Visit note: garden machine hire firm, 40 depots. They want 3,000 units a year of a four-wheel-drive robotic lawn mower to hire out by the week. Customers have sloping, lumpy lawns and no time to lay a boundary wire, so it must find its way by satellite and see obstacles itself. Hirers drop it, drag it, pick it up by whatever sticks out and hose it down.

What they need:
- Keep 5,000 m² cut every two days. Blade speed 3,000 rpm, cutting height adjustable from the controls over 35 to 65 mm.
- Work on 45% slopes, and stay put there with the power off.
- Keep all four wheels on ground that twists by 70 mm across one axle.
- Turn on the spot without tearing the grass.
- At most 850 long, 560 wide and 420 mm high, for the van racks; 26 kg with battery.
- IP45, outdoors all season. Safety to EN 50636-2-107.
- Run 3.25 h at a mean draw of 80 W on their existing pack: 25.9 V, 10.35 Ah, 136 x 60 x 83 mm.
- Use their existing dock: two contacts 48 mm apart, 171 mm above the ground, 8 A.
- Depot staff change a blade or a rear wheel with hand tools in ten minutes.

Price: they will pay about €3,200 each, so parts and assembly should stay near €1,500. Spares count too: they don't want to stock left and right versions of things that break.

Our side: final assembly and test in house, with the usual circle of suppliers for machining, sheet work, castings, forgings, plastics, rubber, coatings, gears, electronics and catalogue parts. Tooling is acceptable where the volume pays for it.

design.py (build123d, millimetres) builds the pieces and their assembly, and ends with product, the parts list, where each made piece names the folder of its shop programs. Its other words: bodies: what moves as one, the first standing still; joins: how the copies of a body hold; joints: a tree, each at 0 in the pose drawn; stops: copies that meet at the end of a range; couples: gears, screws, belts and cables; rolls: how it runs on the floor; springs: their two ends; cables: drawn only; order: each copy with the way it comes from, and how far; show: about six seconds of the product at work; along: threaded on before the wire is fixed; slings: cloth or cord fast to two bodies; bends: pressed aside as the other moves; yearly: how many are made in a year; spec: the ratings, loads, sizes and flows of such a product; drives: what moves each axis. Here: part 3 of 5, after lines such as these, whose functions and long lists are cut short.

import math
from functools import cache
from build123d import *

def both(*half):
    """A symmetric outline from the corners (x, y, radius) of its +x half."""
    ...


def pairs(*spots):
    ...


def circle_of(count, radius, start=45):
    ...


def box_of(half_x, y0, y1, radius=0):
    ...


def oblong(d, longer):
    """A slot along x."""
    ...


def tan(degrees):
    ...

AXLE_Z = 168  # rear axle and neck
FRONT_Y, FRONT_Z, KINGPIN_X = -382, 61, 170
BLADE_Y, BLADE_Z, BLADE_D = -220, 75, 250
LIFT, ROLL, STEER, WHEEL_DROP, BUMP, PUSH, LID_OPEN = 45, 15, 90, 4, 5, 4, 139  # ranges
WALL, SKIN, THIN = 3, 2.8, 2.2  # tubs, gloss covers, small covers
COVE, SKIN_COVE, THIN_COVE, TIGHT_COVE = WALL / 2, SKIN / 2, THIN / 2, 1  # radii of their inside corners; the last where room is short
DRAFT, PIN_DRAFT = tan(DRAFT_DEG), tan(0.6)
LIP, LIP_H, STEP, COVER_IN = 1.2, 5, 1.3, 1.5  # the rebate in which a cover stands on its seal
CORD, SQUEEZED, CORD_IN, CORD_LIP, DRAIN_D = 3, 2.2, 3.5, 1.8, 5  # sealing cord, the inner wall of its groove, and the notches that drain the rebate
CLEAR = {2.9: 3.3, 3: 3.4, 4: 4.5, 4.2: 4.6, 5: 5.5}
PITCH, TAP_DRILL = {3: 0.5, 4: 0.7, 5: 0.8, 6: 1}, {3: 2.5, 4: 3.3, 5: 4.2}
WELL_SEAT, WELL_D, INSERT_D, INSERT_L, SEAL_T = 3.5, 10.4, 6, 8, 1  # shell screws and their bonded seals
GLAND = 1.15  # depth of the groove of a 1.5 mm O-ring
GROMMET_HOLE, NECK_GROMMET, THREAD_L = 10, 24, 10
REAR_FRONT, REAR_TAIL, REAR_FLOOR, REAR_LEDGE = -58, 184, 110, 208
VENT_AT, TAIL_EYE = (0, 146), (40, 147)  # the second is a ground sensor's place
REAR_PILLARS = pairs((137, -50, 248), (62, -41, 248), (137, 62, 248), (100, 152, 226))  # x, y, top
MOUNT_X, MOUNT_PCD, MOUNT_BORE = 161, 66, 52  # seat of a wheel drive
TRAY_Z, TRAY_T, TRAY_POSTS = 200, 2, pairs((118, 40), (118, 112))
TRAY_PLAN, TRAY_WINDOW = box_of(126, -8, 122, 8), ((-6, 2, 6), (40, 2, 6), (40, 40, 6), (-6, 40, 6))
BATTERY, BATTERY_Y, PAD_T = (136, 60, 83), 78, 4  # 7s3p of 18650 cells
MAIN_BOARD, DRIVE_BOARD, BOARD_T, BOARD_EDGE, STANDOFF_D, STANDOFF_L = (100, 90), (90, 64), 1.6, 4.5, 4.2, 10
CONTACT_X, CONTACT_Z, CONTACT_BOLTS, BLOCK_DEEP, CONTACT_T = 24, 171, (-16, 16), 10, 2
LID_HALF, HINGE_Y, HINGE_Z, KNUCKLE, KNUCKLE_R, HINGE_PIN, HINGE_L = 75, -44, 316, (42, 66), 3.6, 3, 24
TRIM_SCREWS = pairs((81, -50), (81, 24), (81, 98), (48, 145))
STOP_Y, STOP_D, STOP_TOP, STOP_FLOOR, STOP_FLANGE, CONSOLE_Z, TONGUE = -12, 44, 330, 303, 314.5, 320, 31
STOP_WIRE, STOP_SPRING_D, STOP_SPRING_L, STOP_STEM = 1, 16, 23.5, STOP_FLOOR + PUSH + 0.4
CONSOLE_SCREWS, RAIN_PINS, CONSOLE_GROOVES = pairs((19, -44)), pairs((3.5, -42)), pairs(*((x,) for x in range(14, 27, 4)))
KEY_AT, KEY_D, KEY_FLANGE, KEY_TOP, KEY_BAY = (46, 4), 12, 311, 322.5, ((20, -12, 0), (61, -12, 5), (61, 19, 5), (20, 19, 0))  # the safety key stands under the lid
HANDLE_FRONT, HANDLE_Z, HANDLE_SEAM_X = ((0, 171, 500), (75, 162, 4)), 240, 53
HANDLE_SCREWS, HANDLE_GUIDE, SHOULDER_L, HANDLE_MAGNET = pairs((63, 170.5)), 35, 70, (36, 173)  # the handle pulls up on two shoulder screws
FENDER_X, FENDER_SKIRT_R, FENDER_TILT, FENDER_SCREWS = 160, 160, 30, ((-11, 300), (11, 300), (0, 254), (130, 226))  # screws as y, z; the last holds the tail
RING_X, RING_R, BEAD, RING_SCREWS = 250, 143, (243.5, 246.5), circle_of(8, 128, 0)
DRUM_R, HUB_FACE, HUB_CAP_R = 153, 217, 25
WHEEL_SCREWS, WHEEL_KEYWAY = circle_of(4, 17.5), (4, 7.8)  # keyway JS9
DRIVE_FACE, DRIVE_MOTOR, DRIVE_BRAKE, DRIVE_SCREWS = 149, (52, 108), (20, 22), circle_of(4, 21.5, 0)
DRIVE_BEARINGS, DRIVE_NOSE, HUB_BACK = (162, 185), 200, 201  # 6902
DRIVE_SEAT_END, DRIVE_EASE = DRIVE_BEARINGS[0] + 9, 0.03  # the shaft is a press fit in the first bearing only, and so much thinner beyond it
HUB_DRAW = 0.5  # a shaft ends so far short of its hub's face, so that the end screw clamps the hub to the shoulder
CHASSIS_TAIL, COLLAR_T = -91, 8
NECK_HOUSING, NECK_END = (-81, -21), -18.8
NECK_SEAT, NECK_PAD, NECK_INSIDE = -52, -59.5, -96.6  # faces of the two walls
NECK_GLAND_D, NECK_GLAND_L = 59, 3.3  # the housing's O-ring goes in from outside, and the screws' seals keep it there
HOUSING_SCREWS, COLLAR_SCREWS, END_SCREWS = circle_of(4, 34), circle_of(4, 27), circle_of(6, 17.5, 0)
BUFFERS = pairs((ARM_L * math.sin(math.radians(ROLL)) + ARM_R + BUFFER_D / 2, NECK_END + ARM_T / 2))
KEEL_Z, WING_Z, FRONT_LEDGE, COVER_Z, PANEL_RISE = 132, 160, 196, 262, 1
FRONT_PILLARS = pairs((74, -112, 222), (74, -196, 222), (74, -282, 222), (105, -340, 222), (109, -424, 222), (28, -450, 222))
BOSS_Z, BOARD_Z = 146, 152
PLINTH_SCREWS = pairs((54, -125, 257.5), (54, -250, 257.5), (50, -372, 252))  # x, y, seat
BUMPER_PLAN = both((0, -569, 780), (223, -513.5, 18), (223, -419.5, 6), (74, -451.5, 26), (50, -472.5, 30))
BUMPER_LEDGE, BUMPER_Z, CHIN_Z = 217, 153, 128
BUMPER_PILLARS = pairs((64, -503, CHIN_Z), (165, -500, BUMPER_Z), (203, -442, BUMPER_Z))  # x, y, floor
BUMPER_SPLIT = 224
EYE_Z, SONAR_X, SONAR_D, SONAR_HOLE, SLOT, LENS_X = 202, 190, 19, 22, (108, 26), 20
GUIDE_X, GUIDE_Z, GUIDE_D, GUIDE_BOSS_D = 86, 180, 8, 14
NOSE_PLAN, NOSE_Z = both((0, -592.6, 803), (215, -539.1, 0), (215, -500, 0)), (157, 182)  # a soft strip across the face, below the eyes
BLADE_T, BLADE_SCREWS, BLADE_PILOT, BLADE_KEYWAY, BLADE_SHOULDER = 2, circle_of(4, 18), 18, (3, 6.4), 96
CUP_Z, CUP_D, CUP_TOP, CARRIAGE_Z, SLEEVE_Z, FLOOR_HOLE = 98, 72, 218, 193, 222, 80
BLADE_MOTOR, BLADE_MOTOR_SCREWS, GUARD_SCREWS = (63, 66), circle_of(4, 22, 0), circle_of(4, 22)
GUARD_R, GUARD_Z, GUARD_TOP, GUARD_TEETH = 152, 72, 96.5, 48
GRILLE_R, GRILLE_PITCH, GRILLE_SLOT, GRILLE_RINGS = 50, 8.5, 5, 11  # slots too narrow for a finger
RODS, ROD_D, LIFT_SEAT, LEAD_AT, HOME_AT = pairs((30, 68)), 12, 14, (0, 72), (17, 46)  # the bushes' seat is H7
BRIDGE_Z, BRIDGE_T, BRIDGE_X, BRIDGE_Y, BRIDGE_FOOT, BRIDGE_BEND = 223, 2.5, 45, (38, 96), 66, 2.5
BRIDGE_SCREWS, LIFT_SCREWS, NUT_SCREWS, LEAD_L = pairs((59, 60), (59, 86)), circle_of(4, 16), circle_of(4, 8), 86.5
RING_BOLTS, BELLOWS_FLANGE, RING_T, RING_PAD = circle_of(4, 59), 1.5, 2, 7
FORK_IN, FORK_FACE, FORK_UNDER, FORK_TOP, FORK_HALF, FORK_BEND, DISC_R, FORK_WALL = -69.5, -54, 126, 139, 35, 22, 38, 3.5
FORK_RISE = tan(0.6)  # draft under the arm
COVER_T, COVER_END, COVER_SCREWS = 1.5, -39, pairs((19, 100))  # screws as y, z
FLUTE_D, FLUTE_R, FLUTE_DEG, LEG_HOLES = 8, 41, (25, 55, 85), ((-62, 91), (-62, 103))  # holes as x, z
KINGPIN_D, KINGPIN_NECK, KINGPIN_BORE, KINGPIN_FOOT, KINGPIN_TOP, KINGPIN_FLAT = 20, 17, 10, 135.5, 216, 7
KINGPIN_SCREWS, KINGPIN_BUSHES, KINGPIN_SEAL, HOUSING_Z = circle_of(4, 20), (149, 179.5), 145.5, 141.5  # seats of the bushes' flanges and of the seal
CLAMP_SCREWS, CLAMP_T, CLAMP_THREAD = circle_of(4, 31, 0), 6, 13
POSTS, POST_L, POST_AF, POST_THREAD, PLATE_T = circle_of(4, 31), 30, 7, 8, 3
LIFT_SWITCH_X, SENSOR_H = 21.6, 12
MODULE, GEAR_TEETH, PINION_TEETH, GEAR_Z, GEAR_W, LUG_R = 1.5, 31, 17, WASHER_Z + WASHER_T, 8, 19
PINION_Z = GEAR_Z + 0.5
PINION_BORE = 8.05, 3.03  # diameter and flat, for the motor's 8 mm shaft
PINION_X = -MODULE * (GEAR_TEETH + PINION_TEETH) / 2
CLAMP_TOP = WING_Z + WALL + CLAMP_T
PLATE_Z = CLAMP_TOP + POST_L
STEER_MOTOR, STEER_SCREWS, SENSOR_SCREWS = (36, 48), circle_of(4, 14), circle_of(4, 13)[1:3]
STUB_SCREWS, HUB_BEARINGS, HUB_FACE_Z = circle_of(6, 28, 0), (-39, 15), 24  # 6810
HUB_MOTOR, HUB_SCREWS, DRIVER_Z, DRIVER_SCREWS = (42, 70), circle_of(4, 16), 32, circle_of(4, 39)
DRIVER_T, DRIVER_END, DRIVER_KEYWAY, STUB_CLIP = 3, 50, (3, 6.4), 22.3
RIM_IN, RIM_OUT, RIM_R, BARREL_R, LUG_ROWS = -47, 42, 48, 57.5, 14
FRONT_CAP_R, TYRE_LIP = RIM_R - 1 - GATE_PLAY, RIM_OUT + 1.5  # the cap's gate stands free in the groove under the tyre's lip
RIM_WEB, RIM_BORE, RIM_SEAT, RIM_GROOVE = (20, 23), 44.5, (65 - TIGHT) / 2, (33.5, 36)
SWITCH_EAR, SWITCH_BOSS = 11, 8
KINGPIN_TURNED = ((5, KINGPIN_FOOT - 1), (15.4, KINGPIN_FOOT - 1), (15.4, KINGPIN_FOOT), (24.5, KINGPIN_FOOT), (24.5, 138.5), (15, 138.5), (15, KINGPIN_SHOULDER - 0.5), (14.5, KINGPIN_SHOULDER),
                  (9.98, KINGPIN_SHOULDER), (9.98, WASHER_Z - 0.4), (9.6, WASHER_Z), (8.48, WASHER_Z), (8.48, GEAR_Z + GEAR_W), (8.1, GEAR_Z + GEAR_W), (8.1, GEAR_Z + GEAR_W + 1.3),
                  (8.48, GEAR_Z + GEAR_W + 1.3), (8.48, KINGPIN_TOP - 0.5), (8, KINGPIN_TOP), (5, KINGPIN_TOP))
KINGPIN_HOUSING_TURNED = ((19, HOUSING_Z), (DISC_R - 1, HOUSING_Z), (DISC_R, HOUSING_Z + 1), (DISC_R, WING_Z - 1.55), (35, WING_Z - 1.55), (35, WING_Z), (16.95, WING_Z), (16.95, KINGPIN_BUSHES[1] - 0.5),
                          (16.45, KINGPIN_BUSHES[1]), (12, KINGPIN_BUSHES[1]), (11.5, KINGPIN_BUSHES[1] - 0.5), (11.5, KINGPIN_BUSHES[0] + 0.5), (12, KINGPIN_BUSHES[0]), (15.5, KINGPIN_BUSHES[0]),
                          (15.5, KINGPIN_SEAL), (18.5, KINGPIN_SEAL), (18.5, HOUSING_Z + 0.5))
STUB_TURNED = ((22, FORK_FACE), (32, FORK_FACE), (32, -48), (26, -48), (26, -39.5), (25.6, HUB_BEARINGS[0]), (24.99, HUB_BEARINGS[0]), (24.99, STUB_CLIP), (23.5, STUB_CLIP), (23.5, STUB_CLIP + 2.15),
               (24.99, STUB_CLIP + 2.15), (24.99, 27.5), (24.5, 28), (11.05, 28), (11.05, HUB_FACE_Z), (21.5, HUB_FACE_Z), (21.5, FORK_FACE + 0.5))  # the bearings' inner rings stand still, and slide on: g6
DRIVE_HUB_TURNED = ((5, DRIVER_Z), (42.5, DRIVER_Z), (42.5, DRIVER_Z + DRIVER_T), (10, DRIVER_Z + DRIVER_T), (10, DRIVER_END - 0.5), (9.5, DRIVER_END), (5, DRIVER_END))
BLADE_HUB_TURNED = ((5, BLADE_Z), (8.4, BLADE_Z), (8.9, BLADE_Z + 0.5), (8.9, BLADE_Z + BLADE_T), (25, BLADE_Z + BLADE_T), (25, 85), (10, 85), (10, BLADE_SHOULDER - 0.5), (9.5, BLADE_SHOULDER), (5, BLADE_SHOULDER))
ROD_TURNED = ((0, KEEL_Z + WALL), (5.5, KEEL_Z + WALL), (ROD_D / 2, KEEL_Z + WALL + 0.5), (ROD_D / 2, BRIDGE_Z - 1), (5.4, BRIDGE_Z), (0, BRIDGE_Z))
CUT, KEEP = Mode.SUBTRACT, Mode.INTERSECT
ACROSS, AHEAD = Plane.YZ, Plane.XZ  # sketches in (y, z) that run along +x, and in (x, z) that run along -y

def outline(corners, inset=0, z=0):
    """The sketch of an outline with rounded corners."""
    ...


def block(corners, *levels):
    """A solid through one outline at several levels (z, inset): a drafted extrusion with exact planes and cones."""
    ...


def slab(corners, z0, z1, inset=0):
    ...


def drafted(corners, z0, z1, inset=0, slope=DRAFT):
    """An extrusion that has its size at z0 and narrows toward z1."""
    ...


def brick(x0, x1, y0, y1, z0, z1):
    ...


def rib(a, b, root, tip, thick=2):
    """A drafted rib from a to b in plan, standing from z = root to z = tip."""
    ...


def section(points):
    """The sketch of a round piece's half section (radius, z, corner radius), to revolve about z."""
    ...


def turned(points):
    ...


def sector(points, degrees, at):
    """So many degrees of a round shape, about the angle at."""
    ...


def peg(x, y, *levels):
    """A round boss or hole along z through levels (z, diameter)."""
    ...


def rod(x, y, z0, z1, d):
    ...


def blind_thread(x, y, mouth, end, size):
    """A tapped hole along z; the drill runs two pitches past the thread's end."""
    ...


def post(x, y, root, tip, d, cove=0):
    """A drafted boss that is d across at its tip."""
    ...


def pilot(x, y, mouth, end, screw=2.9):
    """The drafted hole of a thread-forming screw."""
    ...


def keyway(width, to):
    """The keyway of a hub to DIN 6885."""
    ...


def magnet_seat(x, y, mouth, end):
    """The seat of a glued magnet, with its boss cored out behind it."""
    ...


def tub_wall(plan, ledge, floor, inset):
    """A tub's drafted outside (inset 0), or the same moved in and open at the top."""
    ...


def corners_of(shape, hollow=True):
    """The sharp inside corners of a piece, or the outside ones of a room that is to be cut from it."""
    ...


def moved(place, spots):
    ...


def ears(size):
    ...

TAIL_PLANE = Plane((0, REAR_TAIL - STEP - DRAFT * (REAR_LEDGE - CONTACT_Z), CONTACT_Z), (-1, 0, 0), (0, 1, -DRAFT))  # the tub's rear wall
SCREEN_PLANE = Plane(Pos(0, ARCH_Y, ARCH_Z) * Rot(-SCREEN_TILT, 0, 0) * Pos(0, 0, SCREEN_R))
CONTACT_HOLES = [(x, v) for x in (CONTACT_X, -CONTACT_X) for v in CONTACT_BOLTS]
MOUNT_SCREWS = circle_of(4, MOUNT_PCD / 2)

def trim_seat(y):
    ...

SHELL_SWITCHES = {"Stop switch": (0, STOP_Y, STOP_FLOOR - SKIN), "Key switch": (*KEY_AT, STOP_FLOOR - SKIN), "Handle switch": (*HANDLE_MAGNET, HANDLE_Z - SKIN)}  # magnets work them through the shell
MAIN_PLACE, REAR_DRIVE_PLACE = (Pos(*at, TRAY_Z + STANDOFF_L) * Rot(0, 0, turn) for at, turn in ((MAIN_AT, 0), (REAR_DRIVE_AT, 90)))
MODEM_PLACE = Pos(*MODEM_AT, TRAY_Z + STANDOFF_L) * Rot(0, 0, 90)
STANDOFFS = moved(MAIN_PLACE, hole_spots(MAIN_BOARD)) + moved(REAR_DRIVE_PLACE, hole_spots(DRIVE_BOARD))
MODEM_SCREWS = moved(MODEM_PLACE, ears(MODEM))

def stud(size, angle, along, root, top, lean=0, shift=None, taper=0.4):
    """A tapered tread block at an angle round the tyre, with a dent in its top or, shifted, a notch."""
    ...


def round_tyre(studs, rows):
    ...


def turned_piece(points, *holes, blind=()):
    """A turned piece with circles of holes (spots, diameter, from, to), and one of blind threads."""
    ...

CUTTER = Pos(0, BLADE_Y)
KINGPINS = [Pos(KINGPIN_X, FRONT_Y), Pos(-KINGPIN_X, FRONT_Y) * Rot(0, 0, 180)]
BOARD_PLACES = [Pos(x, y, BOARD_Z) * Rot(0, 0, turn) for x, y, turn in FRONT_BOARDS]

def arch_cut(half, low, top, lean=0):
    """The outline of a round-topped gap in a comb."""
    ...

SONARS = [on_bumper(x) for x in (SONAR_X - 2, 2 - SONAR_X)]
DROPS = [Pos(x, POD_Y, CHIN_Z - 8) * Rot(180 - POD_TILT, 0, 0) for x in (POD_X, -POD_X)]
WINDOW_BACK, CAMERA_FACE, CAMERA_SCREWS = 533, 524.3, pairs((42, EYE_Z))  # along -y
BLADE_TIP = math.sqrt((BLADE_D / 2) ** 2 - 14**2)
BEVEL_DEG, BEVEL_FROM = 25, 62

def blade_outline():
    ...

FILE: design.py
def blade_edges(run_in=0):
    """The cutting edge of each point, with the metal on its left; each is drawn on past the tip."""
    a, b = Vector(26, -26), Vector(BLADE_TIP, -13)
    way = (b - a).normalized()
    return [[tuple(p.rotate(Axis.Z, 90 * k))[:2] for p in (a + way * (BEVEL_FROM - 26 + run_in), b + way * 6)] for k in range(4)]


@cache
def make_blade():
    """Four-point star; it turns clockwise from above."""
    with BuildPart() as blade:
        extrude(outline(blade_outline()), BLADE_T, dir=(0, 0, 1))
        Hole(BLADE_PILOT / 2)
        with Locations(*BLADE_SCREWS):
            Hole(CLEAR[5] / 2)
        for a, b in blade_edges():
            way = Vector(*b) - Vector(*a)
            with BuildSketch(Plane((*a, 0), Vector(-way.Y, way.X), way)):
                Polygon((0, 0), (3 / tan(BEVEL_DEG), 3), (0, 3), align=None)
            extrude(amount=way.length, mode=CUT)
    return blade.part


@cache
def make_blade_hub():
    with BuildPart() as hub:
        add(turned_piece(BLADE_HUB_TURNED, (BLADE_SCREWS, 5, BLADE_Z + BLADE_T, 85)))
        add(keyway(*BLADE_KEYWAY), mode=CUT)
    return hub.part


def guard_drum(inset=0):
    return peg(0, 0, (GUARD_Z - inset, 2 * (GUARD_R - inset)), (GUARD_TOP - inset, 2 * (GUARD_R - inset) - 2.8))


@cache
def make_blade_guard():
    under = GUARD_TOP - WALL
    with BuildPart() as guard:
        add(guard_drum())
        add(guard_drum(WALL), mode=CUT)
        fillet(corners_of(guard.part), COVE)
        with BuildSketch(Plane.XY.offset(under - 1)) as slots:
            for k in reversed(range(GRILLE_RINGS)):
                Circle(GRILLE_R + GRILLE_PITCH * k + GRILLE_SLOT)
                Circle(GRILLE_R + GRILLE_PITCH * k, mode=CUT)
            for start, width in ((0, 24), (30, 4)):  # spokes, and bars between them
                with PolarLocations(0, 3, start):
                    Rectangle(2 * GUARD_R, width, mode=CUT)
            fillet(slots.vertices(), COVE)
        extrude(amount=WALL + 2, mode=CUT)
        add([Rot(0, 0, 60 * k) * rib((31, y), (GUARD_R - 2.4, y), under + 1, under - 8) for k in range(6) for y in (-8, 8)])
        add(turned([(30, under + 1), (32.4, under + 1), (32.2, under - 6), (30.2, under - 6)]))  # keeps grass from the shaft
        add([post(x, y, GUARD_TOP - 1, CUP_Z, 9) for x, y in GUARD_SCREWS])
        add([rod(x, y, under - 1, CUP_Z + 1, d) for spots, d in (([(0, 0)], 22), (GUARD_SCREWS, CLEAR[4]), (BLADE_MOTOR_SCREWS, 9)) for x, y in spots], mode=CUT)
        add([Rot(0, 0, (k + 0.5) * 360 / GUARD_TEETH) * (ACROSS * slab(arch_cut(5, GUARD_Z, GUARD_Z + 12), GUARD_R - 5, GUARD_R + 1)) for k in range(GUARD_TEETH)], mode=CUT)
    return guard.part


def cup_drum(inset=0):
    d, top = CUP_D - 2 * inset, CUP_TOP + 1
    return peg(0, 0, (CUP_Z + inset, d), (top, d + 2 * PIN_DRAFT * (top - CUP_Z)))


NUT_BOSSES = moved(Pos(*LEAD_AT), NUT_SCREWS)


def nut_pilots():
    return [pilot(x, y, CARRIAGE_Z - 1, CARRIAGE_Z + 7.5) for x, y in NUT_BOSSES]


@cache
def cup_moulding():
    """Two deep webs tie the guides' sleeves to the drum, and carry a knock on the guard into the rods."""
    top, waist = CARRIAGE_Z + WALL, (CARRIAGE_Z + SLEEVE_Z) / 2
    with BuildPart() as cup:
        add(cup_drum() & brick(-50, 50, -50, 50, CUP_Z, CARRIAGE_Z))
        add(slab(both((42.5, -39.5, 38), (42.5, 84, 12)), CARRIAGE_Z, top))
        add(post(0, 0, top - 1, CUP_TOP, CUP_D + 2.4))
        add([post(x, y, top - 1, SLEEVE_Z, LIFT_SEAT + 6) for x, y in RODS] + [post(*HOME_AT, top - 1, SLEEVE_Z, 9.5)])
        add([rib((x * 0.98, 20), (x, y - 8), top - 1, CUP_TOP - 1, 3) for x, y in RODS] + [rib((-30, 58.5), (30, 58.5), top - 1, CUP_TOP - 2, 3)])
        add(cup_drum(WALL), mode=CUT)
        fillet(corners_of(cup.part).filter_by_position(Axis.Z, CUP_Z, CUP_TOP - 3), COVE)
        add([post(x, y, top - 1, top + 4, 6.2) for x, y in NUT_BOSSES])
        add(peg(*RODS[0], (CARRIAGE_Z - 1, LIFT_SEAT - 0.6), (waist, LIFT_SEAT - 1), (SLEEVE_Z + 1, LIFT_SEAT - 0.6)), mode=CUT)
        add(Pos(*RODS[1]) * block(oblong(ROD_D + 0.2, 1), (CARRIAGE_Z - 1, -0.17), (waist, 0), (SLEEVE_Z + 1, -0.17)), mode=CUT)  # the second rod only keeps it from turning
        add([magnet_seat(*HOME_AT, SLEEVE_Z, top), peg(*LEAD_AT, (CARRIAGE_Z - 1, 10.4), (top, 10.4), (top + 5, 10.6)), *nut_pilots()], mode=CUT)
        add(turned([(27.5, CUP_Z + WALL - GLAND), (29.5, CUP_Z + WALL - GLAND), (29.5, CUP_Z + WALL + 1), (27.5, CUP_Z + WALL + 1)]), mode=CUT)  # O-ring under the motor
        add([rod(0, 0, CUP_Z - 1, CUP_Z + WALL + 1, 25.1), *(rod(x, y, CUP_Z - 1, CUP_Z + WALL + 1, CLEAR[4]) for x, y in BLADE_MOTOR_SCREWS + GUARD_SCREWS)], mode=CUT)
    return cup.part


@cache
def make_motor_cup():
    with BuildPart() as cup:
        add(cup_moulding())
        add(rod(*RODS[0], CARRIAGE_Z - 1, SLEEVE_Z + 1, LIFT_SEAT), mode=CUT)  # reamed for the bushes
    return cup.part


BELLOWS_FOLDS = 4  # 88 mm of wall, which spans 74 at the lowest cut


def bellows_line(offset):
    """One side of the bellows' wall from the cup to the chassis floor, as (radius, z, corner radius)."""
    low, high = CUP_Z + 2, KEEL_Z - BELLOWS_FLANGE - RING_T - 1
    steps = 2 * BELLOWS_FOLDS
    return [((40, 50.5)[k % 2] + offset, low + (high - low) * k / steps, 0.3 * (0 < k < steps and offset * (-1) ** k > 0)) for k in range(steps + 1)]


@cache
def make_bellows():
    foot, top = CUP_Z - BELLOWS_FLANGE, KEEL_Z - BELLOWS_FLANGE
    with BuildPart() as bellows:
        revolve(section([(28, foot), (41.5, foot), *bellows_line(1.5), (41.5, top), (65, top), (65, KEEL_Z + 0.3), (39.5, KEEL_Z + 0.3), *bellows_line(-1.5)[::-1], (38.5, CUP_Z + 0.3), (28, CUP_Z + 0.3)]), Axis.Z)
        add([rod(x, y, top - 1, KEEL_Z + 1, RING_PAD + 0.3) for x, y in RING_BOLTS], mode=CUT)
    return bellows.part


@cache
def make_bellows_ring():
    with BuildPart() as ring:
        with BuildSketch():
            Circle(65)
            Circle(52.5, mode=CUT)
            with Locations(*RING_BOLTS):
                Circle(CLEAR[4.2] / 2, mode=CUT)
        extrude(amount=RING_T)
    return ring.part


HOME_SCREW = (HOME_AT[0] + SWITCH_EAR, HOME_AT[1])
BRIDGE_HOLES = [*((x, y, CLEAR[4]) for x, y in RODS), (*LEAD_AT, 16.2), *((x + LEAD_AT[0], y + LEAD_AT[1], CLEAR[3]) for x, y in LIFT_SCREWS), (*HOME_SCREW, CLEAR[3])]


@cache
def make_lift_bridge():
    t, r = BRIDGE_T, BRIDGE_BEND
    hat = both((BRIDGE_X, BRIDGE_Z, r), (BRIDGE_X, BOSS_Z, r + t), (BRIDGE_FOOT, BOSS_Z, 0), (BRIDGE_FOOT, BOSS_Z + t, 0), (BRIDGE_X + t, BOSS_Z + t, r), (BRIDGE_X + t, BRIDGE_Z + t, r + t))
    with BuildPart() as bridge:
        extrude(AHEAD.offset(-BRIDGE_Y[0]) * outline(hat), BRIDGE_Y[1] - BRIDGE_Y[0], dir=(0, 1, 0))
        add([rod(x, y, BRIDGE_Z - 1, BRIDGE_Z + t + 1, d) for x, y, d in BRIDGE_HOLES], mode=CUT)
        add([rod(x, y, BOSS_Z - 1, BOSS_Z + t + 1, CLEAR[4.2]) for x, y in BRIDGE_SCREWS], mode=CUT)
    return bridge.part


@cache
def make_guide_rod():
    return turned_piece(ROD_TURNED, blind=([(0, 0)], 4, BRIDGE_Z, BRIDGE_Z - THREAD_L))


# ---------------------------------------------------------------- steered wheels


def fork_trays(inset=0):
    """The cable's channel in the leg, and in the top."""
    half = FORK_HALF - FORK_WALL - 1.2
    leg = ACROSS * drafted(both((half - 0.8, FRONT_Z - half + 0.8, half - 1.5), (half + 0.6, 150, 0)), FORK_IN - 1, FORK_FACE - FORK_WALL, -inset, tan(3))
    top = drafted(((-75, -half - 0.4, 0), (0, -half - 0.4, 0), (0, half + 0.4, 0), (-75, half + 0.4, 0)), FORK_TOP + 1, FORK_UNDER + FORK_WALL, -inset, tan(3))
    dish = peg(0, 0, (FORK_UNDER + FORK_WALL, 2 * (DISC_R - FORK_WALL + inset) - 1.2), (FORK_TOP + 1, 2 * (DISC_R - FORK_WALL + inset)))
    heads = [ACROSS * peg(y, FRONT_Z + z, (FORK_IN - 1, 7 + 2 * inset), (FORK_FACE - FORK_WALL, 6.2 + 2 * inset)) for y, z in STUB_SCREWS]
    return leg, top, dish, *heads


FOOT_R = FORK_HALF - DRAFT * (FORK_TOP - FRONT_Z + FORK_HALF)
FORK_LEG = both((FOOT_R, FRONT_Z - FOOT_R - 0.5, FOOT_R - 0.1), (FORK_HALF + DRAFT, FORK_TOP + 1, 0))


def under_fork():
    """The room of the wheel, beside the leg and under the arm."""
    return AHEAD * slab(((FORK_FACE, 0, 0), (80, 0, 0), (80, FORK_UNDER + FORK_RISE * 80, 0), (FORK_FACE, FORK_UNDER + FORK_RISE * FORK_FACE, 4)), -45, 45)


@cache
def fork_casting():
    side = ((FORK_IN, 20, 0), (0, 20, 0), (0, FORK_TOP, 0), (FORK_IN, FORK_TOP, FORK_BEND))
    with BuildPart() as fork:
        extrude(AHEAD.offset(-40) * outline(side), 80, dir=(0, -1, 0))
        extrude(ACROSS.offset(-80) * outline(FORK_LEG), 90, dir=(1, 0, 0), mode=KEEP)
        add(peg(0, 0, (FORK_UNDER - 1, 2 * DISC_R - 0.8), (FORK_TOP, 2 * DISC_R)))
        add(under_fork(), mode=CUT)
        add([Rot(0, 0, side * at) * peg(FLUTE_R, 0, (FORK_UNDER - 2, FLUTE_D + 0.6), (FORK_TOP + 1, FLUTE_D)) for at in FLUTE_DEG for side in (1, -1)], mode=CUT)
        add(fork_trays(), mode=CUT)
        add([peg(x, y, (FORK_UNDER + 1, 9.6), (KINGPIN_FOOT, 8.8)) for x, y in KINGPIN_SCREWS])
        add([ACROSS * peg(y, z, (FORK_FACE - 1, 7.6), (FORK_IN, 6.4)) for y, z in COVER_SCREWS])
        add(ACROSS * Pos(0, FRONT_Z) * turned([(18.6, FORK_FACE - 1), (21.4, FORK_FACE - 1), (21.3, FORK_FACE + 2), (18.9, FORK_FACE + 2)]))  # pilot of the stub
        add(ACROSS * peg(0, FRONT_Z, (FORK_FACE - 5, 16), (FORK_FACE + 1, 16.6)), mode=CUT)
    return fork.part


@cache
def make_fork():
    with BuildPart() as fork:
        add(fork_casting())
        add([rod(x, y, FORK_UNDER - 1, KINGPIN_FOOT + 1, 4) for x, y in KINGPIN_SCREWS], mode=CUT)
        add([ACROSS * blind_thread(y, z, FORK_IN, FORK_IN + THREAD_L, 3) for y, z in COVER_SCREWS], mode=CUT)
        add([ACROSS * rod(y, FRONT_Z + z, FORK_FACE - FORK_WALL - 1, FORK_FACE + 3, CLEAR[3]) for y, z in STUB_SCREWS], mode=CUT)
        add([AHEAD * rod(x, z, side * (FORK_HALF - 7), side * (FORK_HALF + 1), 3) for x, z in LEG_HOLES for side in (1, -1)], mode=CUT)  # air the cable's channel
    return fork.part


COVER_HALF = FORK_HALF - 2


@cache
def make_fork_cover():
    t = COVER_T
    side = ((FORK_IN, 20, 0), (FORK_IN, FORK_TOP, FORK_BEND), (COVER_END, FORK_TOP, 0), (COVER_END, FORK_TOP + t, 0), (FORK_IN - t, FORK_TOP + t, FORK_BEND + t), (FORK_IN - t, 20, 0))
    with BuildPart() as cover:
        extrude(AHEAD.offset(-COVER_HALF) * outline(side), 2 * COVER_HALF, dir=(0, -1, 0))
        with BuildSketch(ACROSS.offset(-80)):
            with Locations((0, FRONT_Z)):
                Rectangle(80, 50, align=(Align.CENTER, Align.MAX))
                Circle(COVER_HALF, mode=CUT)
            with Locations(*COVER_SCREWS):
                Circle(CLEAR[3] / 2)
        extrude(amount=20, mode=CUT)
    return cover.part


@cache
def make_kingpin():
    with BuildPart() as kingpin:
        add(turned_piece(KINGPIN_TURNED, (KINGPIN_SCREWS, CLEAR[4], KINGPIN_FOOT, 138.5)))
        add(brick(KINGPIN_FLAT, 10, -10, 10, GEAR_Z - 1, KINGPIN_TOP), mode=CUT)  # drives the gear and the angle sensor
    return kingpin.part


@cache
def make_kingpin_housing():
    return turned_piece(KINGPIN_HOUSING_TURNED, blind=(CLAMP_SCREWS, 5, WING_Z, WING_Z - CLAMP_THREAD))


LIFT_SWITCH_SCREW = (LIFT_SWITCH_X, SWITCH_EAR)


@cache
def clamp_blank():
    with BuildPart() as ring:
        with BuildSketch():
            Circle(36)
            Circle(17.2, mode=CUT)
        extrude(amount=CLAMP_T)
    return ring.part


@cache
def make_clamp_ring():
    """Clamps the wing's floor to the kingpin's housing all round, and carries the steering drive's posts and the lift switch."""
    with BuildPart() as ring:
        add(clamp_blank())
        for spots, d in ((CLAMP_SCREWS, CLEAR[5]), (POSTS, 4), ([LIFT_SWITCH_SCREW], 3)):
            with Locations(*spots):
                Hole(d / 2)
    return ring.part


@cache
def make_hub_stub():
    return turned_piece(STUB_TURNED, (STUB_SCREWS, 3, FORK_FACE, -48), (HUB_SCREWS, CLEAR[3], HUB_FACE_Z, 28))


def gear_outline(teeth, start=0):
    """Involute spur teeth of 20 degrees with backlash; the first stands at the angle start."""
    pitch = MODULE * teeth / 2
    base, root, tip = pitch * math.cos(math.radians(20)), pitch - 1.25 * MODULE, pitch + MODULE
    involute = lambda r: math.sqrt(max(r * r / base**2 - 1, 0)) - math.acos(min(base / r, 1))
    half = lambda r: (math.pi * MODULE / 4 - 0.06) / pitch + involute(pitch) - involute(r)
    at = lambda r, a: Vector(r * math.cos(a), r * math.sin(a))
    radii, edges = [max(base, root) + (tip - max(base, root)) * f for f in (0, 0.15, 0.4, 0.7, 1)], []
    for k in range(teeth):
        a, b = (math.radians(start + 360 * n / teeth) for n in (k, k + 1))
        up, down = [at(r, a - half(r)) for r in radii], [at(r, a + half(r)) for r in radii[::-1]]
        gap = [down[-1], at(root, a + half(root) + 0.15 / root), at(root, b - half(root) - 0.15 / root), at(radii[0], b - half(radii[0]))]
        edges += [Edge.make_spline(up), Edge.make_line(up[-1], down[0]), Edge.make_spline(down), *(Edge.make_line(p, q) for p, q in zip(gap, gap[1:]))]
    return Face(Wire(edges))


def flatted(d, flat, z0, z1):
    """A shaft or bore with a flat toward +x."""
    return rod(0, 0, z0, z1, d) - brick(flat, d, -d, d, z0 - 1, z1 + 1)


@cache
def make_steering_gear():
    top = GEAR_Z + GEAR_W
    with BuildPart() as gear:
        extrude(Pos(0, 0, GEAR_Z) * gear_outline(GEAR_TEETH), GEAR_W, dir=(0, 0, 1))
        add(turned([(11.4, GEAR_Z - 1), (19.2, GEAR_Z - 1), (19, top - 3), (11.6, top - 3)]), mode=CUT)
        add(Pos(LUG_R, 0) * drafted(box_of(2, -4, 4, 1.9), top - 1, PLATE_Z + PLATE_T + WHEEL_DROP - 0.5, slope=PIN_DRAFT))  # the lug limits the cable's twist
        add(flatted(KINGPIN_NECK + 0.14, KINGPIN_FLAT + 0.05, GEAR_Z - 1, top + 1), mode=CUT)
    return gear.part


@cache
def make_steering_pinion():
    with BuildPart() as pinion:
        extrude(Pos(0, 0, PINION_Z) * gear_outline(PINION_TEETH), GEAR_W, dir=(0, 0, 1))
        add(flatted(*PINION_BORE, PINION_Z - 1, PINION_Z + GEAR_W + 1), mode=CUT)
    return pinion.part


@cache
def make_motor_plate():
    with BuildPart() as plate:
        with BuildSketch():
            add(outline(((28, -28, 6), (28, 28, 6), (-30, 28, 6), (-55, 15, 10), (-55, -15, 10), (-30, -28, 6))))
            Circle(9.5, mode=CUT)
            SlotArc(Edge.make_circle(LUG_R, start_angle=-STEER - 7, end_angle=STEER + 7), 4.8, mode=CUT)
            with Locations(*POSTS):
                Circle(CLEAR[4] / 2, mode=CUT)
            with Locations(*SENSOR_SCREWS, *((x + PINION_X, y) for x, y in STEER_SCREWS)):
                Circle(CLEAR[3] / 2, mode=CUT)
            with Locations((PINION_X, 0)):
                Circle(9.05, mode=CUT)
        extrude(amount=PLATE_T)
    return plate.part


@cache
def make_drive_hub():
    """Keyed to the hub motor's shaft and screwed to the rim."""
    with BuildPart() as hub:
        add(turned_piece(DRIVE_HUB_TURNED, (DRIVER_SCREWS, CLEAR[2.9], DRIVER_Z, DRIVER_Z + DRIVER_T)))
        add(keyway(*DRIVER_KEYWAY), mode=CUT)
    return hub.part


RIM_INNER_SEAT = ((RIM_SEAT + 0.5, RIM_IN), (RIM_SEAT, RIM_IN + 0.5), (RIM_SEAT, HUB_BEARINGS[0] + 7), (31, HUB_BEARINGS[0] + 7))
RIM_OUTER_SEAT = ((RIM_SEAT + 0.5, RIM_WEB[1]), (RIM_SEAT, RIM_WEB[1] - 0.5), (RIM_SEAT, HUB_BEARINGS[1]), (30.5, HUB_BEARINGS[1]))


@cache
def rim_moulding():
    """With stock on both bearings' seats."""
    web, inner, outer, seat = RIM_WEB, HUB_BEARINGS[0] + 7, HUB_BEARINGS[1], RIM_SEAT - 0.45
    with BuildPart() as wheel:
        revolve(section([(seat + 0.2, RIM_IN), (34.8, RIM_IN), (35.5, web[0]), (RIM_R - 3.4, web[0]), (RIM_R - 2.6, RIM_IN), (RIM_R + 3, RIM_IN), (RIM_R + 3, RIM_IN + 2), (RIM_R, RIM_IN + 2),
                         (RIM_R - 0.9, RIM_OUT), (RIM_BORE + 0.1, RIM_OUT), (RIM_BORE - 0.15, web[1]), (seat + 0.1, web[1]), (seat, outer), (30.9, outer), (31.4, inner), (seat, inner)]), Axis.Z)
        add([Rot(0, 0, 22.5 + 45 * k) * rib((33.4, 0), (RIM_R - 1.4, 0), web[0] + 1, RIM_IN + 1, 2.8) for k in range(8)])
        fillet(corners_of(wheel.part).filter_by(lambda edge: RIM_IN + 3 < (edge @ 0.5).Z and Vector((edge @ 0.5).X, (edge @ 0.5).Y).length > RIM_SEAT), SKIN_COVE)
        add([post(x, y, web[1] - 1, DRIVER_Z, 6.4, 0.5) for x, y in DRIVER_SCREWS])
        add([pilot(x, y, DRIVER_Z + 1, web[0] - 1) for x, y in DRIVER_SCREWS], mode=CUT)
    return wheel.part


@cache
def make_front_rim():
    low, high = RIM_GROOVE
    with BuildPart() as wheel:
        add(rim_moulding())
        for seat in (RIM_INNER_SEAT, RIM_OUTER_SEAT):
            revolve(section([*seat, (seat[-1][0], seat[0][1])]), Axis.Z, mode=CUT)
        revolve(section([(RIM_BORE - 0.3, low), (RIM_BORE + 0.8, low), (RIM_BORE + 0.8, high), (RIM_BORE - 0.3, high)]), Axis.Z, mode=CUT)  # the cap's catch
    return wheel.part


@cache
def make_front_tyre():
    half = 180 / LUG_ROWS
    top = FRONT_Z - 0.2
    lugs = []
    for side in (1, -1):
        lugs += [stud((12, 8), 0, side * 8, 56, top, 0, -side * 4, 0.6), stud((12, 8), half, side * 21, 55, top - 0.8, side * 5, taper=0.6), stud((11, 9), 0, side * 36, 53, top - 3, side * 14, -side * 3.5)]
    with BuildPart() as tyre:
        revolve(section([(RIM_R + 0.04, RIM_IN + 2), (53, RIM_IN + 2, 3), (BARREL_R + 2, 0, 190), (53, RIM_OUT + 3, 3),
                         (FRONT_CAP_R - 0.5, RIM_OUT + 3), (FRONT_CAP_R - 0.5, TYRE_LIP), (RIM_R - 0.88, TYRE_LIP)]), Axis.Z)  # its outer lip seals on the cap, above the cap's gate
        add(round_tyre(lugs, LUG_ROWS))
    return tyre.part


TAB_R, TAB_END = RIM_BORE - 0.1, RIM_GROOVE[0] - 0.1

@cache
def make_front_cap():
    r, inside, ledge = FRONT_CAP_R, TAB_R - 1.4, RIM_GROOVE[1] - 0.1
    with BuildPart() as cap:
        revolve(section([(0, 60), (12, 60, 80), (23.4, 58), (23.6, 57.3), (24.4, 57.2), (24.6, 57.8), (38, 54.5, 25), (r - 0.2, RIM_OUT + 5, 3), (r, RIM_OUT), (inside, RIM_OUT),
                         (inside - 0.1, RIM_OUT + 6, 2), (36.5, 52.3, 14), (12, 57.5, 60), (0, 57.5)]), Axis.Z)
        plain = [(TAB_R - 0.1, ledge), (TAB_R - 0.5, TAB_END)]
        barbed = [(TAB_R - 0.1, ledge), (TAB_R + 0.6, ledge - 0.2), (TAB_R + 0.6, ledge - 0.6), (TAB_R - 0.4, TAB_END)]
        for k, tip in enumerate((plain, barbed, plain, barbed)):  # four tabs centre it, and two of them catch
            tab = sector([(inside, RIM_OUT), (TAB_R, RIM_OUT), *tip, (inside + 0.15, TAB_END)], 30, 0) & drafted(box_of(60, -7, 7), RIM_OUT + 1, TAB_END - 1)
            add(Rot(0, 0, 90 * k) * tab)
    return cap.part


# ---------------------------------------------------------------- bought parts

LUG_T, LUG_L, BOOT_WALLS, TIE_R, TIE_Z = 0.8, 18.3, (462.4, 488.3), 7.59, 206
HEADS = {"ISO4762": {3: (5.5, 3), 4: (7, 4), 5: (8.5, 5), 6: (10, 6)}, "ISO7380": {3: (5.7, 1.65), 4: (7.6, 2.2), 5: (9.5, 2.75)}, "TAPPING": {2.9: (5.5, 2.4), 4.2: (8, 3.5)}}


def hexagon(across, z0, z1):
    return slab(circle_of(6, across / math.sqrt(3), 0), z0, z1)


def ring_of(bore, outside, z0, z1):
    return turned([(bore / 2, z0), (outside / 2, z0), (outside / 2, z1), (bore / 2, z1)])


@cache
def make_screw(name):
    """A standard screw by its name, such as ISO4762 M5x12: the head's seat at the origin, the shank toward -z."""
    kind, size = name.split(",")[0].split()
    d, length = (float(v) for v in size.lstrip("M").split("x"))
    head, high = HEADS[kind][d]
    crown = {"ISO4762": [(head / 2, 0.9 * high), (0.45 * head, high)], "ISO7380": [(head / 2, 0.15 * high), (0.42 * head, 0.5 * high), (0.25 * head, high)],
             "TAPPING": [(head / 2, 0.55 * high), (0.32 * head, high)]}[kind]
    tip = [(0.1 * d, -length), (d / 2, 0.8 * d - length)] if kind == "TAPPING" else [(0.38 * d, -length), (d / 2, 0.12 * d - length)]
    with BuildPart() as screw:
        revolve(section([(0, -length), *tip, (d / 2, 0), (head / 2, 0), *crown, (0, high)]), Axis.Z)
        add(hexagon((0.8 if kind == "ISO4762" else 0.6) * d, 0.45 * high, high + 1), mode=CUT)
    return screw.part


@cache
def make_ring(bore, outside, z0, z1):
    """Washers, inserts and sleeves."""
    with BuildPart() as ring:
        add(ring_of(bore, outside, z0, z1))
    return ring.part


@cache
def make_pin(d, length):
    with BuildPart() as pin:
        Cylinder(d / 2, length, align=(Align.CENTER, Align.CENTER, Align.MIN))
        chamfer(pin.edges().filter_by(GeomType.CIRCLE), 0.2)
    return pin.part


@cache
def make_nut(d, across, high):
    with BuildPart() as nut:
        add(hexagon(across, 0, high))
        Hole(d / 2)
    return nut.part


@cache
def make_ring_terminal():
    with BuildPart() as terminal:
        add([rod(0, 0, 0, LUG_T, 8.5), brick(0, 8, -1.7, 1.7, 0, LUG_T), ACROSS * rod(0, 2, 7.8, LUG_L, 4.9)])
        Hole(2.15)
    return terminal.part


@cache
def make_boot(*line):
    """A rubber bellows whose inside runs through the points (radius, z)."""
    with BuildPart() as boot:
        revolve(section([*line, *((r + 1, z) for r, z in line[::-1])]), Axis.Z)
    return boot.part


def folds(small, large, z0, z1, count):
    return [((small, large)[k % 2], z0 + (z1 - z0) * k / (2 * count)) for k in range(2 * count + 1)]


@cache
def make_cable_boot():
    """A bellows with a grommet at each end, along -y."""
    with BuildPart() as boot:
        add([Pos(0, 0, z) * make_grommet(GROMMET_HOLE, 7, WALL) for z in BOOT_WALLS])
        add(make_boot(*folds(4, 5.6, BOOT_WALLS[0] + WALL + 1, BOOT_WALLS[1] - 1, 4)))
    return boot.part


@cache
def make_edging():
    with BuildPart() as strip:
        add(slab(TRAY_WINDOW, -1, TRAY_T + 1, -1.2))
        add([slab(TRAY_WINDOW, -2, TRAY_T + 2, 1.4), slab(TRAY_WINDOW, 0, TRAY_T, -3) - slab(TRAY_WINDOW, 0, TRAY_T)], mode=CUT)
    return strip.part


@cache
def make_cable_tie(cable):
    """Drawn tight round a pillar at the origin and a cable beside it."""
    with BuildPart() as tie:
        for grow, mode in ((1, Mode.ADD), (0, CUT)):
            big, small, apart = TIE_R + grow, cable / 2 + 0.05 + grow, TIE_R + cable / 2
            way = Vector(big - small, math.sqrt(apart**2 - (big - small) ** 2)) / apart
            flanks = [(way.X * big, way.Y * big), (apart + way.X * small, way.Y * small)]
            add([rod(0, 0, -1.8, 1.8, 2 * big), rod(apart, 0, -1.8, 1.8, 2 * small), slab([*flanks, *((x, -y) for x, y in flanks[::-1])], -1.8, 1.8)], mode=mode)
        add(brick(-2, 2, TIE_R + 0.5, TIE_R + 4.5, -2.4, 2.4))
    return tie.part


@cache
def make_vent():
    with BuildPart() as vent:
        add([make_grommet(GROMMET_HOLE, 5, WALL), rod(0, 0, -3, -1, 14)])
    return vent.part


@cache
def make_bearing(bore, outside, width, inner):
    split = bore + 0.32 * (outside - bore)
    return make_ring(bore, split, 0, width) if inner else make_ring(split + 0.5, outside, 0, width)


@cache
def make_seal(bore, outside, width):
    r, big = bore / 2, outside / 2 + 0.1
    with BuildPart() as seal:
        revolve(section([(r, 0), (big, 0), (big, width), (big - 1, width), (big - 1, 1.2), (r + 1, 1.2), (r + 1, width - 1), (r, width - 1)]), Axis.Z)
    return seal.part


@cache
def make_o_ring(bore, cord):
    with BuildPart() as ring:  # drawn round, as before it is squeezed
        Torus((bore + cord) / 2, cord / 2)
    return ring.part


@cache
def make_bush(bore, outside, length, flange, thick, lead):
    """A flanged plain bush; the flange's seat at z = 0, the sleeve toward -z."""
    with BuildPart() as bush:
        with Locations((0, 0, thick - length)):
            Cylinder(outside / 2, length, align=(Align.CENTER, Align.CENTER, Align.MIN))
        chamfer(bush.edges().filter_by(GeomType.CIRCLE).sort_by(Axis.Z)[0], lead, lead * tan(30), reference=bush.faces().filter_by(GeomType.CYLINDER)[0])
        Cylinder(flange / 2, thick, align=(Align.CENTER, Align.CENTER, Align.MIN))
        Cylinder(bore / 2, 3 * length, mode=CUT)
        rims = bush.edges().filter_by(GeomType.CIRCLE)
        chamfer(rims.group_by(Axis.Z)[-1].sort_by(SortBy.RADIUS)[0], 0.3 * thick)
        fillet(rims.group_by(Axis.Z)[-1].sort_by(SortBy.RADIUS)[-1], 0.2 * thick)
    return bush.part


@cache
def make_circlip(groove, outside, thick):
    with BuildPart() as clip:
        with BuildSketch():
            with Locations(((outside - groove) / -10, 0)):
                Circle(outside / 2)
            Circle(groove / 2, mode=CUT)
            Rectangle(outside, groove / 5, align=(Align.MIN, Align.CENTER), mode=CUT)
        extrude(amount=thick)
    return clip.part


@cache
def make_e_clip():
    """DIN 6799 6; its mouth opens toward +y."""
    with BuildPart() as clip:
        with BuildSketch():
            Circle(6)
            Circle(3, mode=CUT)
            Polygon((-2.63, 0), (2.63, 0), (2.63, 3), (4, 7), (-4, 7), (-2.63, 3), align=None, mode=CUT)
        extrude(amount=0.7)
    return clip.part


@cache
def make_cord(plan, ledge):
    with BuildPart() as cord:  # round when free; drawn as it stands in its groove before the cover goes on
        add(slab(plan, ledge, ledge + CORD, LIP + 0.15))
        add(slab(plan, ledge - 1, ledge + CORD + 1, CORD_IN - 0.05), mode=CUT)
    return cord.part


@cache
def make_grommet(hole, bore, panel, lip=1.2):
    r = hole / 2
    with BuildPart() as grommet:  # its outside is drawn as fitted; free, it is a little larger than its hole
        revolve(section([(bore / 2, -1.2), (r + lip, -1.2), (r + lip, 0), (r, 0), (r, panel), (r + lip, panel), (r + lip, panel + 1.2), (bore / 2, panel + 1.2)]), Axis.Z)
    return grommet.part


@cache
def make_shoulder_screw():
    with BuildPart() as screw:
        revolve(section([(0, -11), (2.5, -11), (3, -10.5), (3, 0), (4, 0), (4, SHOULDER_L), (6.5, SHOULDER_L), (6.5, SHOULDER_L + 5.5), (0, SHOULDER_L + 5.5)]), Axis.Z)
        add(hexagon(4, SHOULDER_L + 2.2, SHOULDER_L + 6), mode=CUT)
    return screw.part


@cache
def make_post():
    up, down = (Align.CENTER, Align.CENTER, Align.MIN), (Align.CENTER, Align.CENTER, Align.MAX)
    undercut = 1.5 * PITCH[4]
    with BuildPart() as standoff:
        Cylinder(0.59 * POST_AF, POST_L, align=up)
        chamfer(standoff.edges().filter_by(GeomType.CIRCLE), 0.08 * POST_AF)
        with BuildSketch():
            RegularPolygon(POST_AF / 2, 6, major_radius=False, rotation=30)
        extrude(amount=POST_L, mode=KEEP)
        with Locations((0, 0, POST_L)):
            Cylinder(2, POST_THREAD, align=down, mode=CUT)
        Cylinder(2 - 0.65 * PITCH[4], undercut, align=down)
        with Locations((0, 0, -undercut)):
            Cylinder(2, POST_THREAD - undercut, align=down)
        chamfer(standoff.edges().group_by(Axis.Z)[0], 0.6 * PITCH[4])
    return standoff.part


@cache
def make_motor(size, pilot, shaft, spots, screw, brake=None):
    """A motor's case: its face at z = 0 with pilot and tapped holes, the body and its brake toward -z."""
    r, length = size[0] / 2, size[1]
    with BuildPart() as case:
        revolve(section([(0, -length), (r - 1.5, -length), (r - 0.3, 1.2 - length), (r - 0.3, -0.45 * length), (r, -0.45 * length), (r, 0), (pilot / 2, 0), (pilot / 2, 2), (shaft / 2 + 0.05, 2),
                         (shaft / 2 + 0.05, -12), (0, -12)]), Axis.Z)
        add([rod(x, y, -2.5 * screw, 0, screw) for x, y in spots], mode=CUT)
        if brake:
            add(rod(0, 0, -length - brake[1], -length, brake[0]))
    return case.part


@cache
def make_key(d, end, key, length):
    """The DIN 6885 key as it lies near the end of a shaft."""
    with BuildPart() as bar:
        add(ACROSS * slab(box_of(key / 2, end - length - 0.8, end - 0.8, key / 2 - 0.1), d / 2 - 0.6 * key, d / 2 + 0.4 * key))
    return bar.part


@cache
def make_keyed_shaft(d, end, key, length, journal, shoulder, screw=0, seat_end=None):
    """A motor's shaft with a keyway, and a thicker journal up to the shoulder, eased beyond a bearing's seat; one whose hub is clamped has a tapped end."""
    seat, eased = ([(seat_end, journal), (seat_end + 1, journal - DRIVE_EASE)], journal - DRIVE_EASE) if seat_end else ([], journal)
    with BuildPart() as shaft:
        add(rod(0, 0, -12, end, d))
        chamfer(shaft.edges().filter_by(GeomType.CIRCLE).sort_by(Axis.Z)[-1], 0.4)
        add(make_key(d, end, key, length), mode=CUT)
        add(peg(0, 0, (-12, journal), *seat, (shoulder - 0.3, eased), (shoulder, journal - 0.4)))
        if screw:
            add(rod(0, 0, end - 16, end, screw), mode=CUT)
    return shaft.part


@cache
def make_flatted_shaft(length, flat_from, groove):
    with BuildPart() as shaft:
        add([rod(0, 0, -12, flat_from, 8), flatted(8, 3, flat_from, length)])
        add(ring_of(7.6, 9, groove, groove + 0.9), mode=CUT)
    return shaft.part


@cache
def make_lead_nut():
    with BuildPart() as nut:
        revolve(section([(4, -3.5), (11, -3.5), (11, 0), (5.1, 0), (5.1, 11.5), (4, 11.5)]), Axis.Z)
        add([rod(x, y, -4, 0, 3.5) for x, y in NUT_SCREWS], mode=CUT)
    return nut.part


@cache
def make_angle_sensor():
    with BuildPart() as sensor:
        add(ring_of(21.4, 32, 0, SENSOR_H))
        add([rod(x, y, 0, 6, 3) for x, y in SENSOR_SCREWS], mode=CUT)
    return sensor.part


@cache
def make_angle_rotor():
    with BuildPart() as rotor:
        add(rod(0, 0, WHEEL_DROP + 0.5, SENSOR_H, 21))  # it stays in the sensor when the wheel drops
        add(flatted(KINGPIN_NECK, KINGPIN_FLAT + 0.02, 0, SENSOR_H + 1), mode=CUT)
    return rotor.part


@cache
def make_module(size):
    """A cased electronics module with two ears."""
    with BuildPart() as module:
        add([slab(box_of(size[0] / 2, -size[1] / 2, size[1] / 2, 2), 0, size[2]), slab(box_of(size[0] / 2 + 8, -4, 4, 2), 0, 2)])
        add([rod(x, y, 0, 2, 3.3) for x, y in ears(size)], mode=CUT)
    return module.part


@cache
def make_switch():
    with BuildPart() as switch:
        add([brick(-6, 6, -4, 4, 0, SWITCH_BOSS + 2), brick(6, SWITCH_EAR + 3.5, -4, 4, SWITCH_BOSS, SWITCH_BOSS + 2)])
        add(rod(SWITCH_EAR, 0, 0, 10, 3.3), mode=CUT)
    return switch.part


@cache
def make_box(size, radius):
    with BuildPart() as box:
        extrude(outline(box_of(size[0] / 2, -size[1] / 2, size[1] / 2, radius)), size[2], dir=(0, 0, 1))
    return box.part


@cache
def make_buffer(d, length):
    with BuildPart() as buffer:
        add(rod(0, 0, 0, length, d))
        fillet(buffer.edges().filter_by(GeomType.CIRCLE), 1.5)
    return buffer.part


@cache
def make_battery():
    with BuildPart() as pack:
        add(make_box(BATTERY, 8))
        fillet(pack.faces().filter_by(Axis.Z).edges(), 2)  # the sleeve is shrunk over the cells
    return pack.part


@cache
def make_sonar():
    r = SONAR_D / 2
    with BuildPart() as sonar:
        revolve(section([(0, -18), (r - 0.3, -18), (r + 0.4, -5.4), (r, -5.4), (r, 0.05), (12.5, 0.05), (12, 1.6), (10.2, 1.6), (9.6, 0.6), (8.6, 0.6), (8.2, 2), (0, 2)]), Axis.Z)
    return sonar.part


@cache
def make_sensor_sleeve():
    """Seals a sensor in its hole, and catches behind the wall."""
    r, out = SONAR_D / 2, SONAR_HOLE / 2
    with BuildPart() as sleeve:
        revolve(section([(r, 0.05), (out + 0.3, 0.05), (out + 0.3, -WALL - 0.2), (out + 0.8, -WALL - 0.2), (out - 0.3, -5.4), (r, -5.4)]), Axis.Z)
    return sleeve.part


@cache
def make_soft_nose():
    """A straight sponge strip, drawn as it lies round the bumper's face."""
    with BuildPart() as nose:
        add(slab(NOSE_PLAN, *NOSE_Z))
        add(tub_wall(BUMPER_PLAN, BUMPER_LEDGE, CHIN_Z, 0), mode=CUT)
    return nose.part


@cache
def make_camera():
    with BuildPart() as camera:
        add([slab(box_of(47, -11, 11, 3), -1.6, 0), slab(box_of(32, -10, 10, 2), -6, -1.6), *(rod(x, 0, 0, 11, 13) for x in (LENS_X, -LENS_X))])
        add([rod(x, 0, -2, 0, 3.3) for x, _ in CAMERA_SCREWS], mode=CUT)
    return camera.part


@cache
def make_antenna():
    with BuildPart() as antenna:
        revolve(section([(0, 0), (36, 0), (36, 8), (30, 20, 4), (0, 21)]), Axis.Z)
        add([rod(x, 0, 0, 7, 3) for x in (-22, 22)], mode=CUT)
    return antenna.part


# ---------------------------------------------------------------- where each copy stands

HOME, OVER = Location(), Rot(180, 0, 0)
AXLES = [Pos(0, 0, AXLE_Z) * Rot(0, 0, turn) * Location(ACROSS) for turn in (0, 180)]  # left, right
HUBS = [at * Pos(0, 0, FRONT_Z) * Location(ACROSS) for at in KINGPINS]
NECK = Pos(0, 0, AXLE_Z) * Rot(-90, 0, 0)
FACING = Location(AHEAD)
TAIL, SCREEN_AT = Location(TAIL_PLANE), Location(SCREEN_PLANE)
EYES = [*SONARS, *DROPS, Pos(*TAIL_EYE, REAR_FLOOR) * OVER]  # the last looks down from the tail
FENDER = Pos(0, 0, AXLE_Z) * Rot(-FENDER_TILT, 0, 0)
LIFT_MOTOR = CUTTER * Pos(*LEAD_AT, BRIDGE_Z + BRIDGE_T) * OVER
STEER_MOTORS = [at * Pos(PINION_X, 0, PLATE_Z + PLATE_T) * OVER for at in KINGPINS]
BLADE_MOTOR_AT = CUTTER * Pos(0, 0, CUP_Z + WALL) * OVER
BATTERY_TOP = REAR_FLOOR + WALL + BATTERY[2]
GUIDES = [Pos(x, 0, GUIDE_Z) * Rot(-90, 0, 0) for x in (GUIDE_X, -GUIDE_X)]  # z along +y
PINION_END = PLATE_Z + PLATE_T - PINION_Z  # along the steering motor's shaft
WHEEL_SHAFT, BLADE_SHAFT = HUB_FACE + 4 - HUB_DRAW - DRIVE_FACE, CUP_Z + WALL - BLADE_Z - HUB_DRAW
WHEEL_KEY, BLADE_KEY, HUB_KEY = (12, WHEEL_SHAFT, 4, 18), (10, BLADE_SHAFT, 3, 16), (10, DRIVER_END - HUB_FACE_Z, 3, 16)  # shaft, its length, key, its length
LIFT_SWITCHES = [at * Pos(LIFT_SWITCH_X, 0, CLAMP_TOP + SWITCH_BOSS + 2) * Rot(0, 0, 90) * OVER for at in KINGPINS]
BUS_D = 6.5  # two cores of 1.5 mm2 and four of 0.25
PANEL_T = SKIN + PANEL_RISE / 2
WING_TOP = WING_Z + WALL


def down(spots, z, frames=(HOME,)):
    """Copies at the spots on the level z of each frame; a screw's shank points down."""
    return [frame * Pos(x, y, z) for frame in frames for x, y in spots]


def up(spots, z, frames=(HOME,)):
    return [at * OVER for at in down(spots, z, frames)]


def on(frames, z=0):
    return down([(0, 0)], z, frames)


SEALED = {  # the seats of the screws that pass from the wet side to the dry; a bonded seal lies under each head or nut
    "Seal M5": {
        "Rear shell screw": [Pos(x, y, z - WELL_SEAT) * OVER for x, y, z in REAR_PILLARS], "Front shell screw": [Pos(x, y, z - WELL_SEAT) * OVER for x, y, z in FRONT_PILLARS],
        "Neck housing screw": up(HOUSING_SCREWS, NECK_PAD, [NECK])},
    "Seal M4": {
        "Plinth screw": [Pos(x, y, z) * OVER for x, y, z in PLINTH_SCREWS], "Contact nut": up(CONTACT_HOLES, -WALL, [TAIL]),
        "Bumper screw": up([p[:2] for p in BUMPER_PILLARS], BUMPER_SPLIT - WELL_SEAT), "Wheel motor screw": down(DRIVE_SCREWS, 170, AXLES)},
    "Seal M3": {"Console screw": up(CONSOLE_SCREWS, STOP_FLOOR - SKIN)},
}
LUGS = [at * Rot(0, 0, -90) for at in up(pairs((CONTACT_X, CONTACT_BOLTS[1])), -WALL - SEAL_T - 3.2, [TAIL])]


AT = {
    "Rear tub": [HOME], "Rear shell": [HOME], "Rear cord": [HOME], "Trim": [HOME], "Console": [HOME], "Lid": [HOME], "Rear handle": [HOME],
    "Rear insert": [Pos(x, y, z) * OVER for x, y, z in REAR_PILLARS],
    "Trim screw": [Pos(x, y, trim_seat(y)) for x, y in TRIM_SCREWS],
    "Hinge pin": [Pos(x, HINGE_Y, HINGE_Z) * Location(ACROSS) for x in (LID_HALF - HINGE_L, -LID_HALF)],
    "Rain electrode": down(RAIN_PINS, CONSOLE_Z - 24), "Electrode grommet": down(RAIN_PINS, STOP_FLOOR - SKIN),
    "Stop button": [Pos(0, STOP_Y)], "Stop magnet": [Pos(0, STOP_Y, STOP_STEM)], "Stop spring": [Pos(0, STOP_Y, STOP_FLOOR)],
    **{name: [Pos(*at) * OVER] for name, at in SHELL_SWITCHES.items()},
    **{f"{name} screw": up([(x + SWITCH_EAR, y)], z - SWITCH_BOSS - 2) for name, (x, y, z) in SHELL_SWITCHES.items()},
    "Safety key": [Pos(*KEY_AT)], "Key magnet": [Pos(*KEY_AT, STOP_FLOOR)], "Handle magnet": [Pos(*HANDLE_MAGNET, HANDLE_Z)],
    "Handle insert": up(HANDLE_SCREWS, HANDLE_Z), "Handle screw": up(HANDLE_SCREWS, HANDLE_Z), "Handle wiper": down(HANDLE_SCREWS, HANDLE_Z - 4),
    "Display": [SCREEN_AT],
    "Fender left": [FENDER], "Fender right": [FENDER],
    "Fender screw": [axle * Pos(side * y, z - AXLE_Z, FENDER_X + 3.2 + PIN_DRAFT * ((z - AXLE_Z) * math.cos(math.radians(FENDER_TILT)) + y / 2 - 50) - 0.42)
                     for axle, side in zip(AXLES, (1, -1)) for y, z in FENDER_SCREWS],
    "Contact block": [TAIL], "Charge contact": down(pairs((CONTACT_X, 0)), BLOCK_DEEP, [TAIL]),
    "Contact screw": down(CONTACT_HOLES, BLOCK_DEEP + CONTACT_T, [TAIL]), "Plate nut": up(CONTACT_HOLES, BLOCK_DEEP, [TAIL]), "Ring terminal": LUGS,
    "Terminal nut": [at * Pos(0, 0, SEAL_T + 3.2 + LUG_T * (v > 0)) for at, (_, v) in zip(SEALED["Seal M4"]["Contact nut"], CONTACT_HOLES)], "Vent": [Pos(*VENT_AT, REAR_FLOOR)],
    "Battery": [Pos(0, BATTERY_Y, REAR_FLOOR + WALL)], "Battery pad": [Pos(0, BATTERY_Y, BATTERY_TOP)],
    "Board tray": [Pos(0, 0, TRAY_Z)], "Tray edging": [Pos(0, 0, TRAY_Z)], "Tray screw": down(TRAY_POSTS, TRAY_Z + TRAY_T), "Standoff": down(STANDOFFS + MODEM_SCREWS, TRAY_Z),
    "Main board": [MAIN_PLACE], "Drive board": [REAR_DRIVE_PLACE, *BOARD_PLACES],
    "Rear board screw": down(STANDOFFS, TRAY_Z + STANDOFF_L + BOARD_T),
    "Cellular module": [MODEM_PLACE], "Modem screw": down(MODEM_SCREWS, TRAY_Z + STANDOFF_L + 2),
    # rear drives and wheels
    "Mount insert": down(MOUNT_SCREWS, MOUNT_X, AXLES), "Drive flange": AXLES, "Mount screw": down(MOUNT_SCREWS, 166, AXLES), "Flange O-ring": on(AXLES, 155.3),
    "Wheel motor": on(AXLES, DRIVE_FACE), "Wheel motor shaft": on(AXLES, DRIVE_FACE),
    "Axle bearing outer": [axle * Pos(0, 0, z) for axle in AXLES for z in DRIVE_BEARINGS], "Axle bearing inner": [axle * Pos(0, 0, z) for axle in AXLES for z in DRIVE_BEARINGS],
    "Drive spacer": on(AXLES, DRIVE_BEARINGS[0] + 7), "Axle seal": up([(0, 0)], DRIVE_NOSE - 0.5, AXLES),
    "Axle key": on(AXLES, DRIVE_FACE), "Wheel hub": AXLES, "Hub washer": on(AXLES, HUB_FACE + 4), "Hub screw": on(AXLES, HUB_FACE + 5.6),
    "Wheel disc": AXLES, "Wheel rim": AXLES, "Rear tyre": AXLES, "Hub cap": AXLES,
    "Ring screw": down(RING_SCREWS, BEAD[1] - 0.3, AXLES), "Wheel screw": down(WHEEL_SCREWS, HUB_FACE + 4, AXLES),
    # neck
    "Neck housing": [NECK], "Housing O-ring": on([NECK], NECK_PAD + NECK_GLAND_L / 2),
    "Neck bush": [NECK * Pos(0, 0, NECK_HOUSING[0]) * OVER, NECK * Pos(0, 0, NECK_HOUSING[1])], "Neck O-ring": on([NECK], sum(NECK_HOUSING) / 2),
    "Roll buffer": down(BUFFERS, REAR_FLOOR + WALL),
    "Neck tube": [NECK], "Backing plate": on([NECK], NECK_INSIDE - PLATE_T), "Collar screw": up(COLLAR_SCREWS, NECK_INSIDE - PLATE_T, [NECK]),
    "Collar O-ring": on([NECK], CHASSIS_TAIL - 2.3), "Collar screw O-ring": down(COLLAR_SCREWS, CHASSIS_TAIL - GLAND / 2, [NECK]),
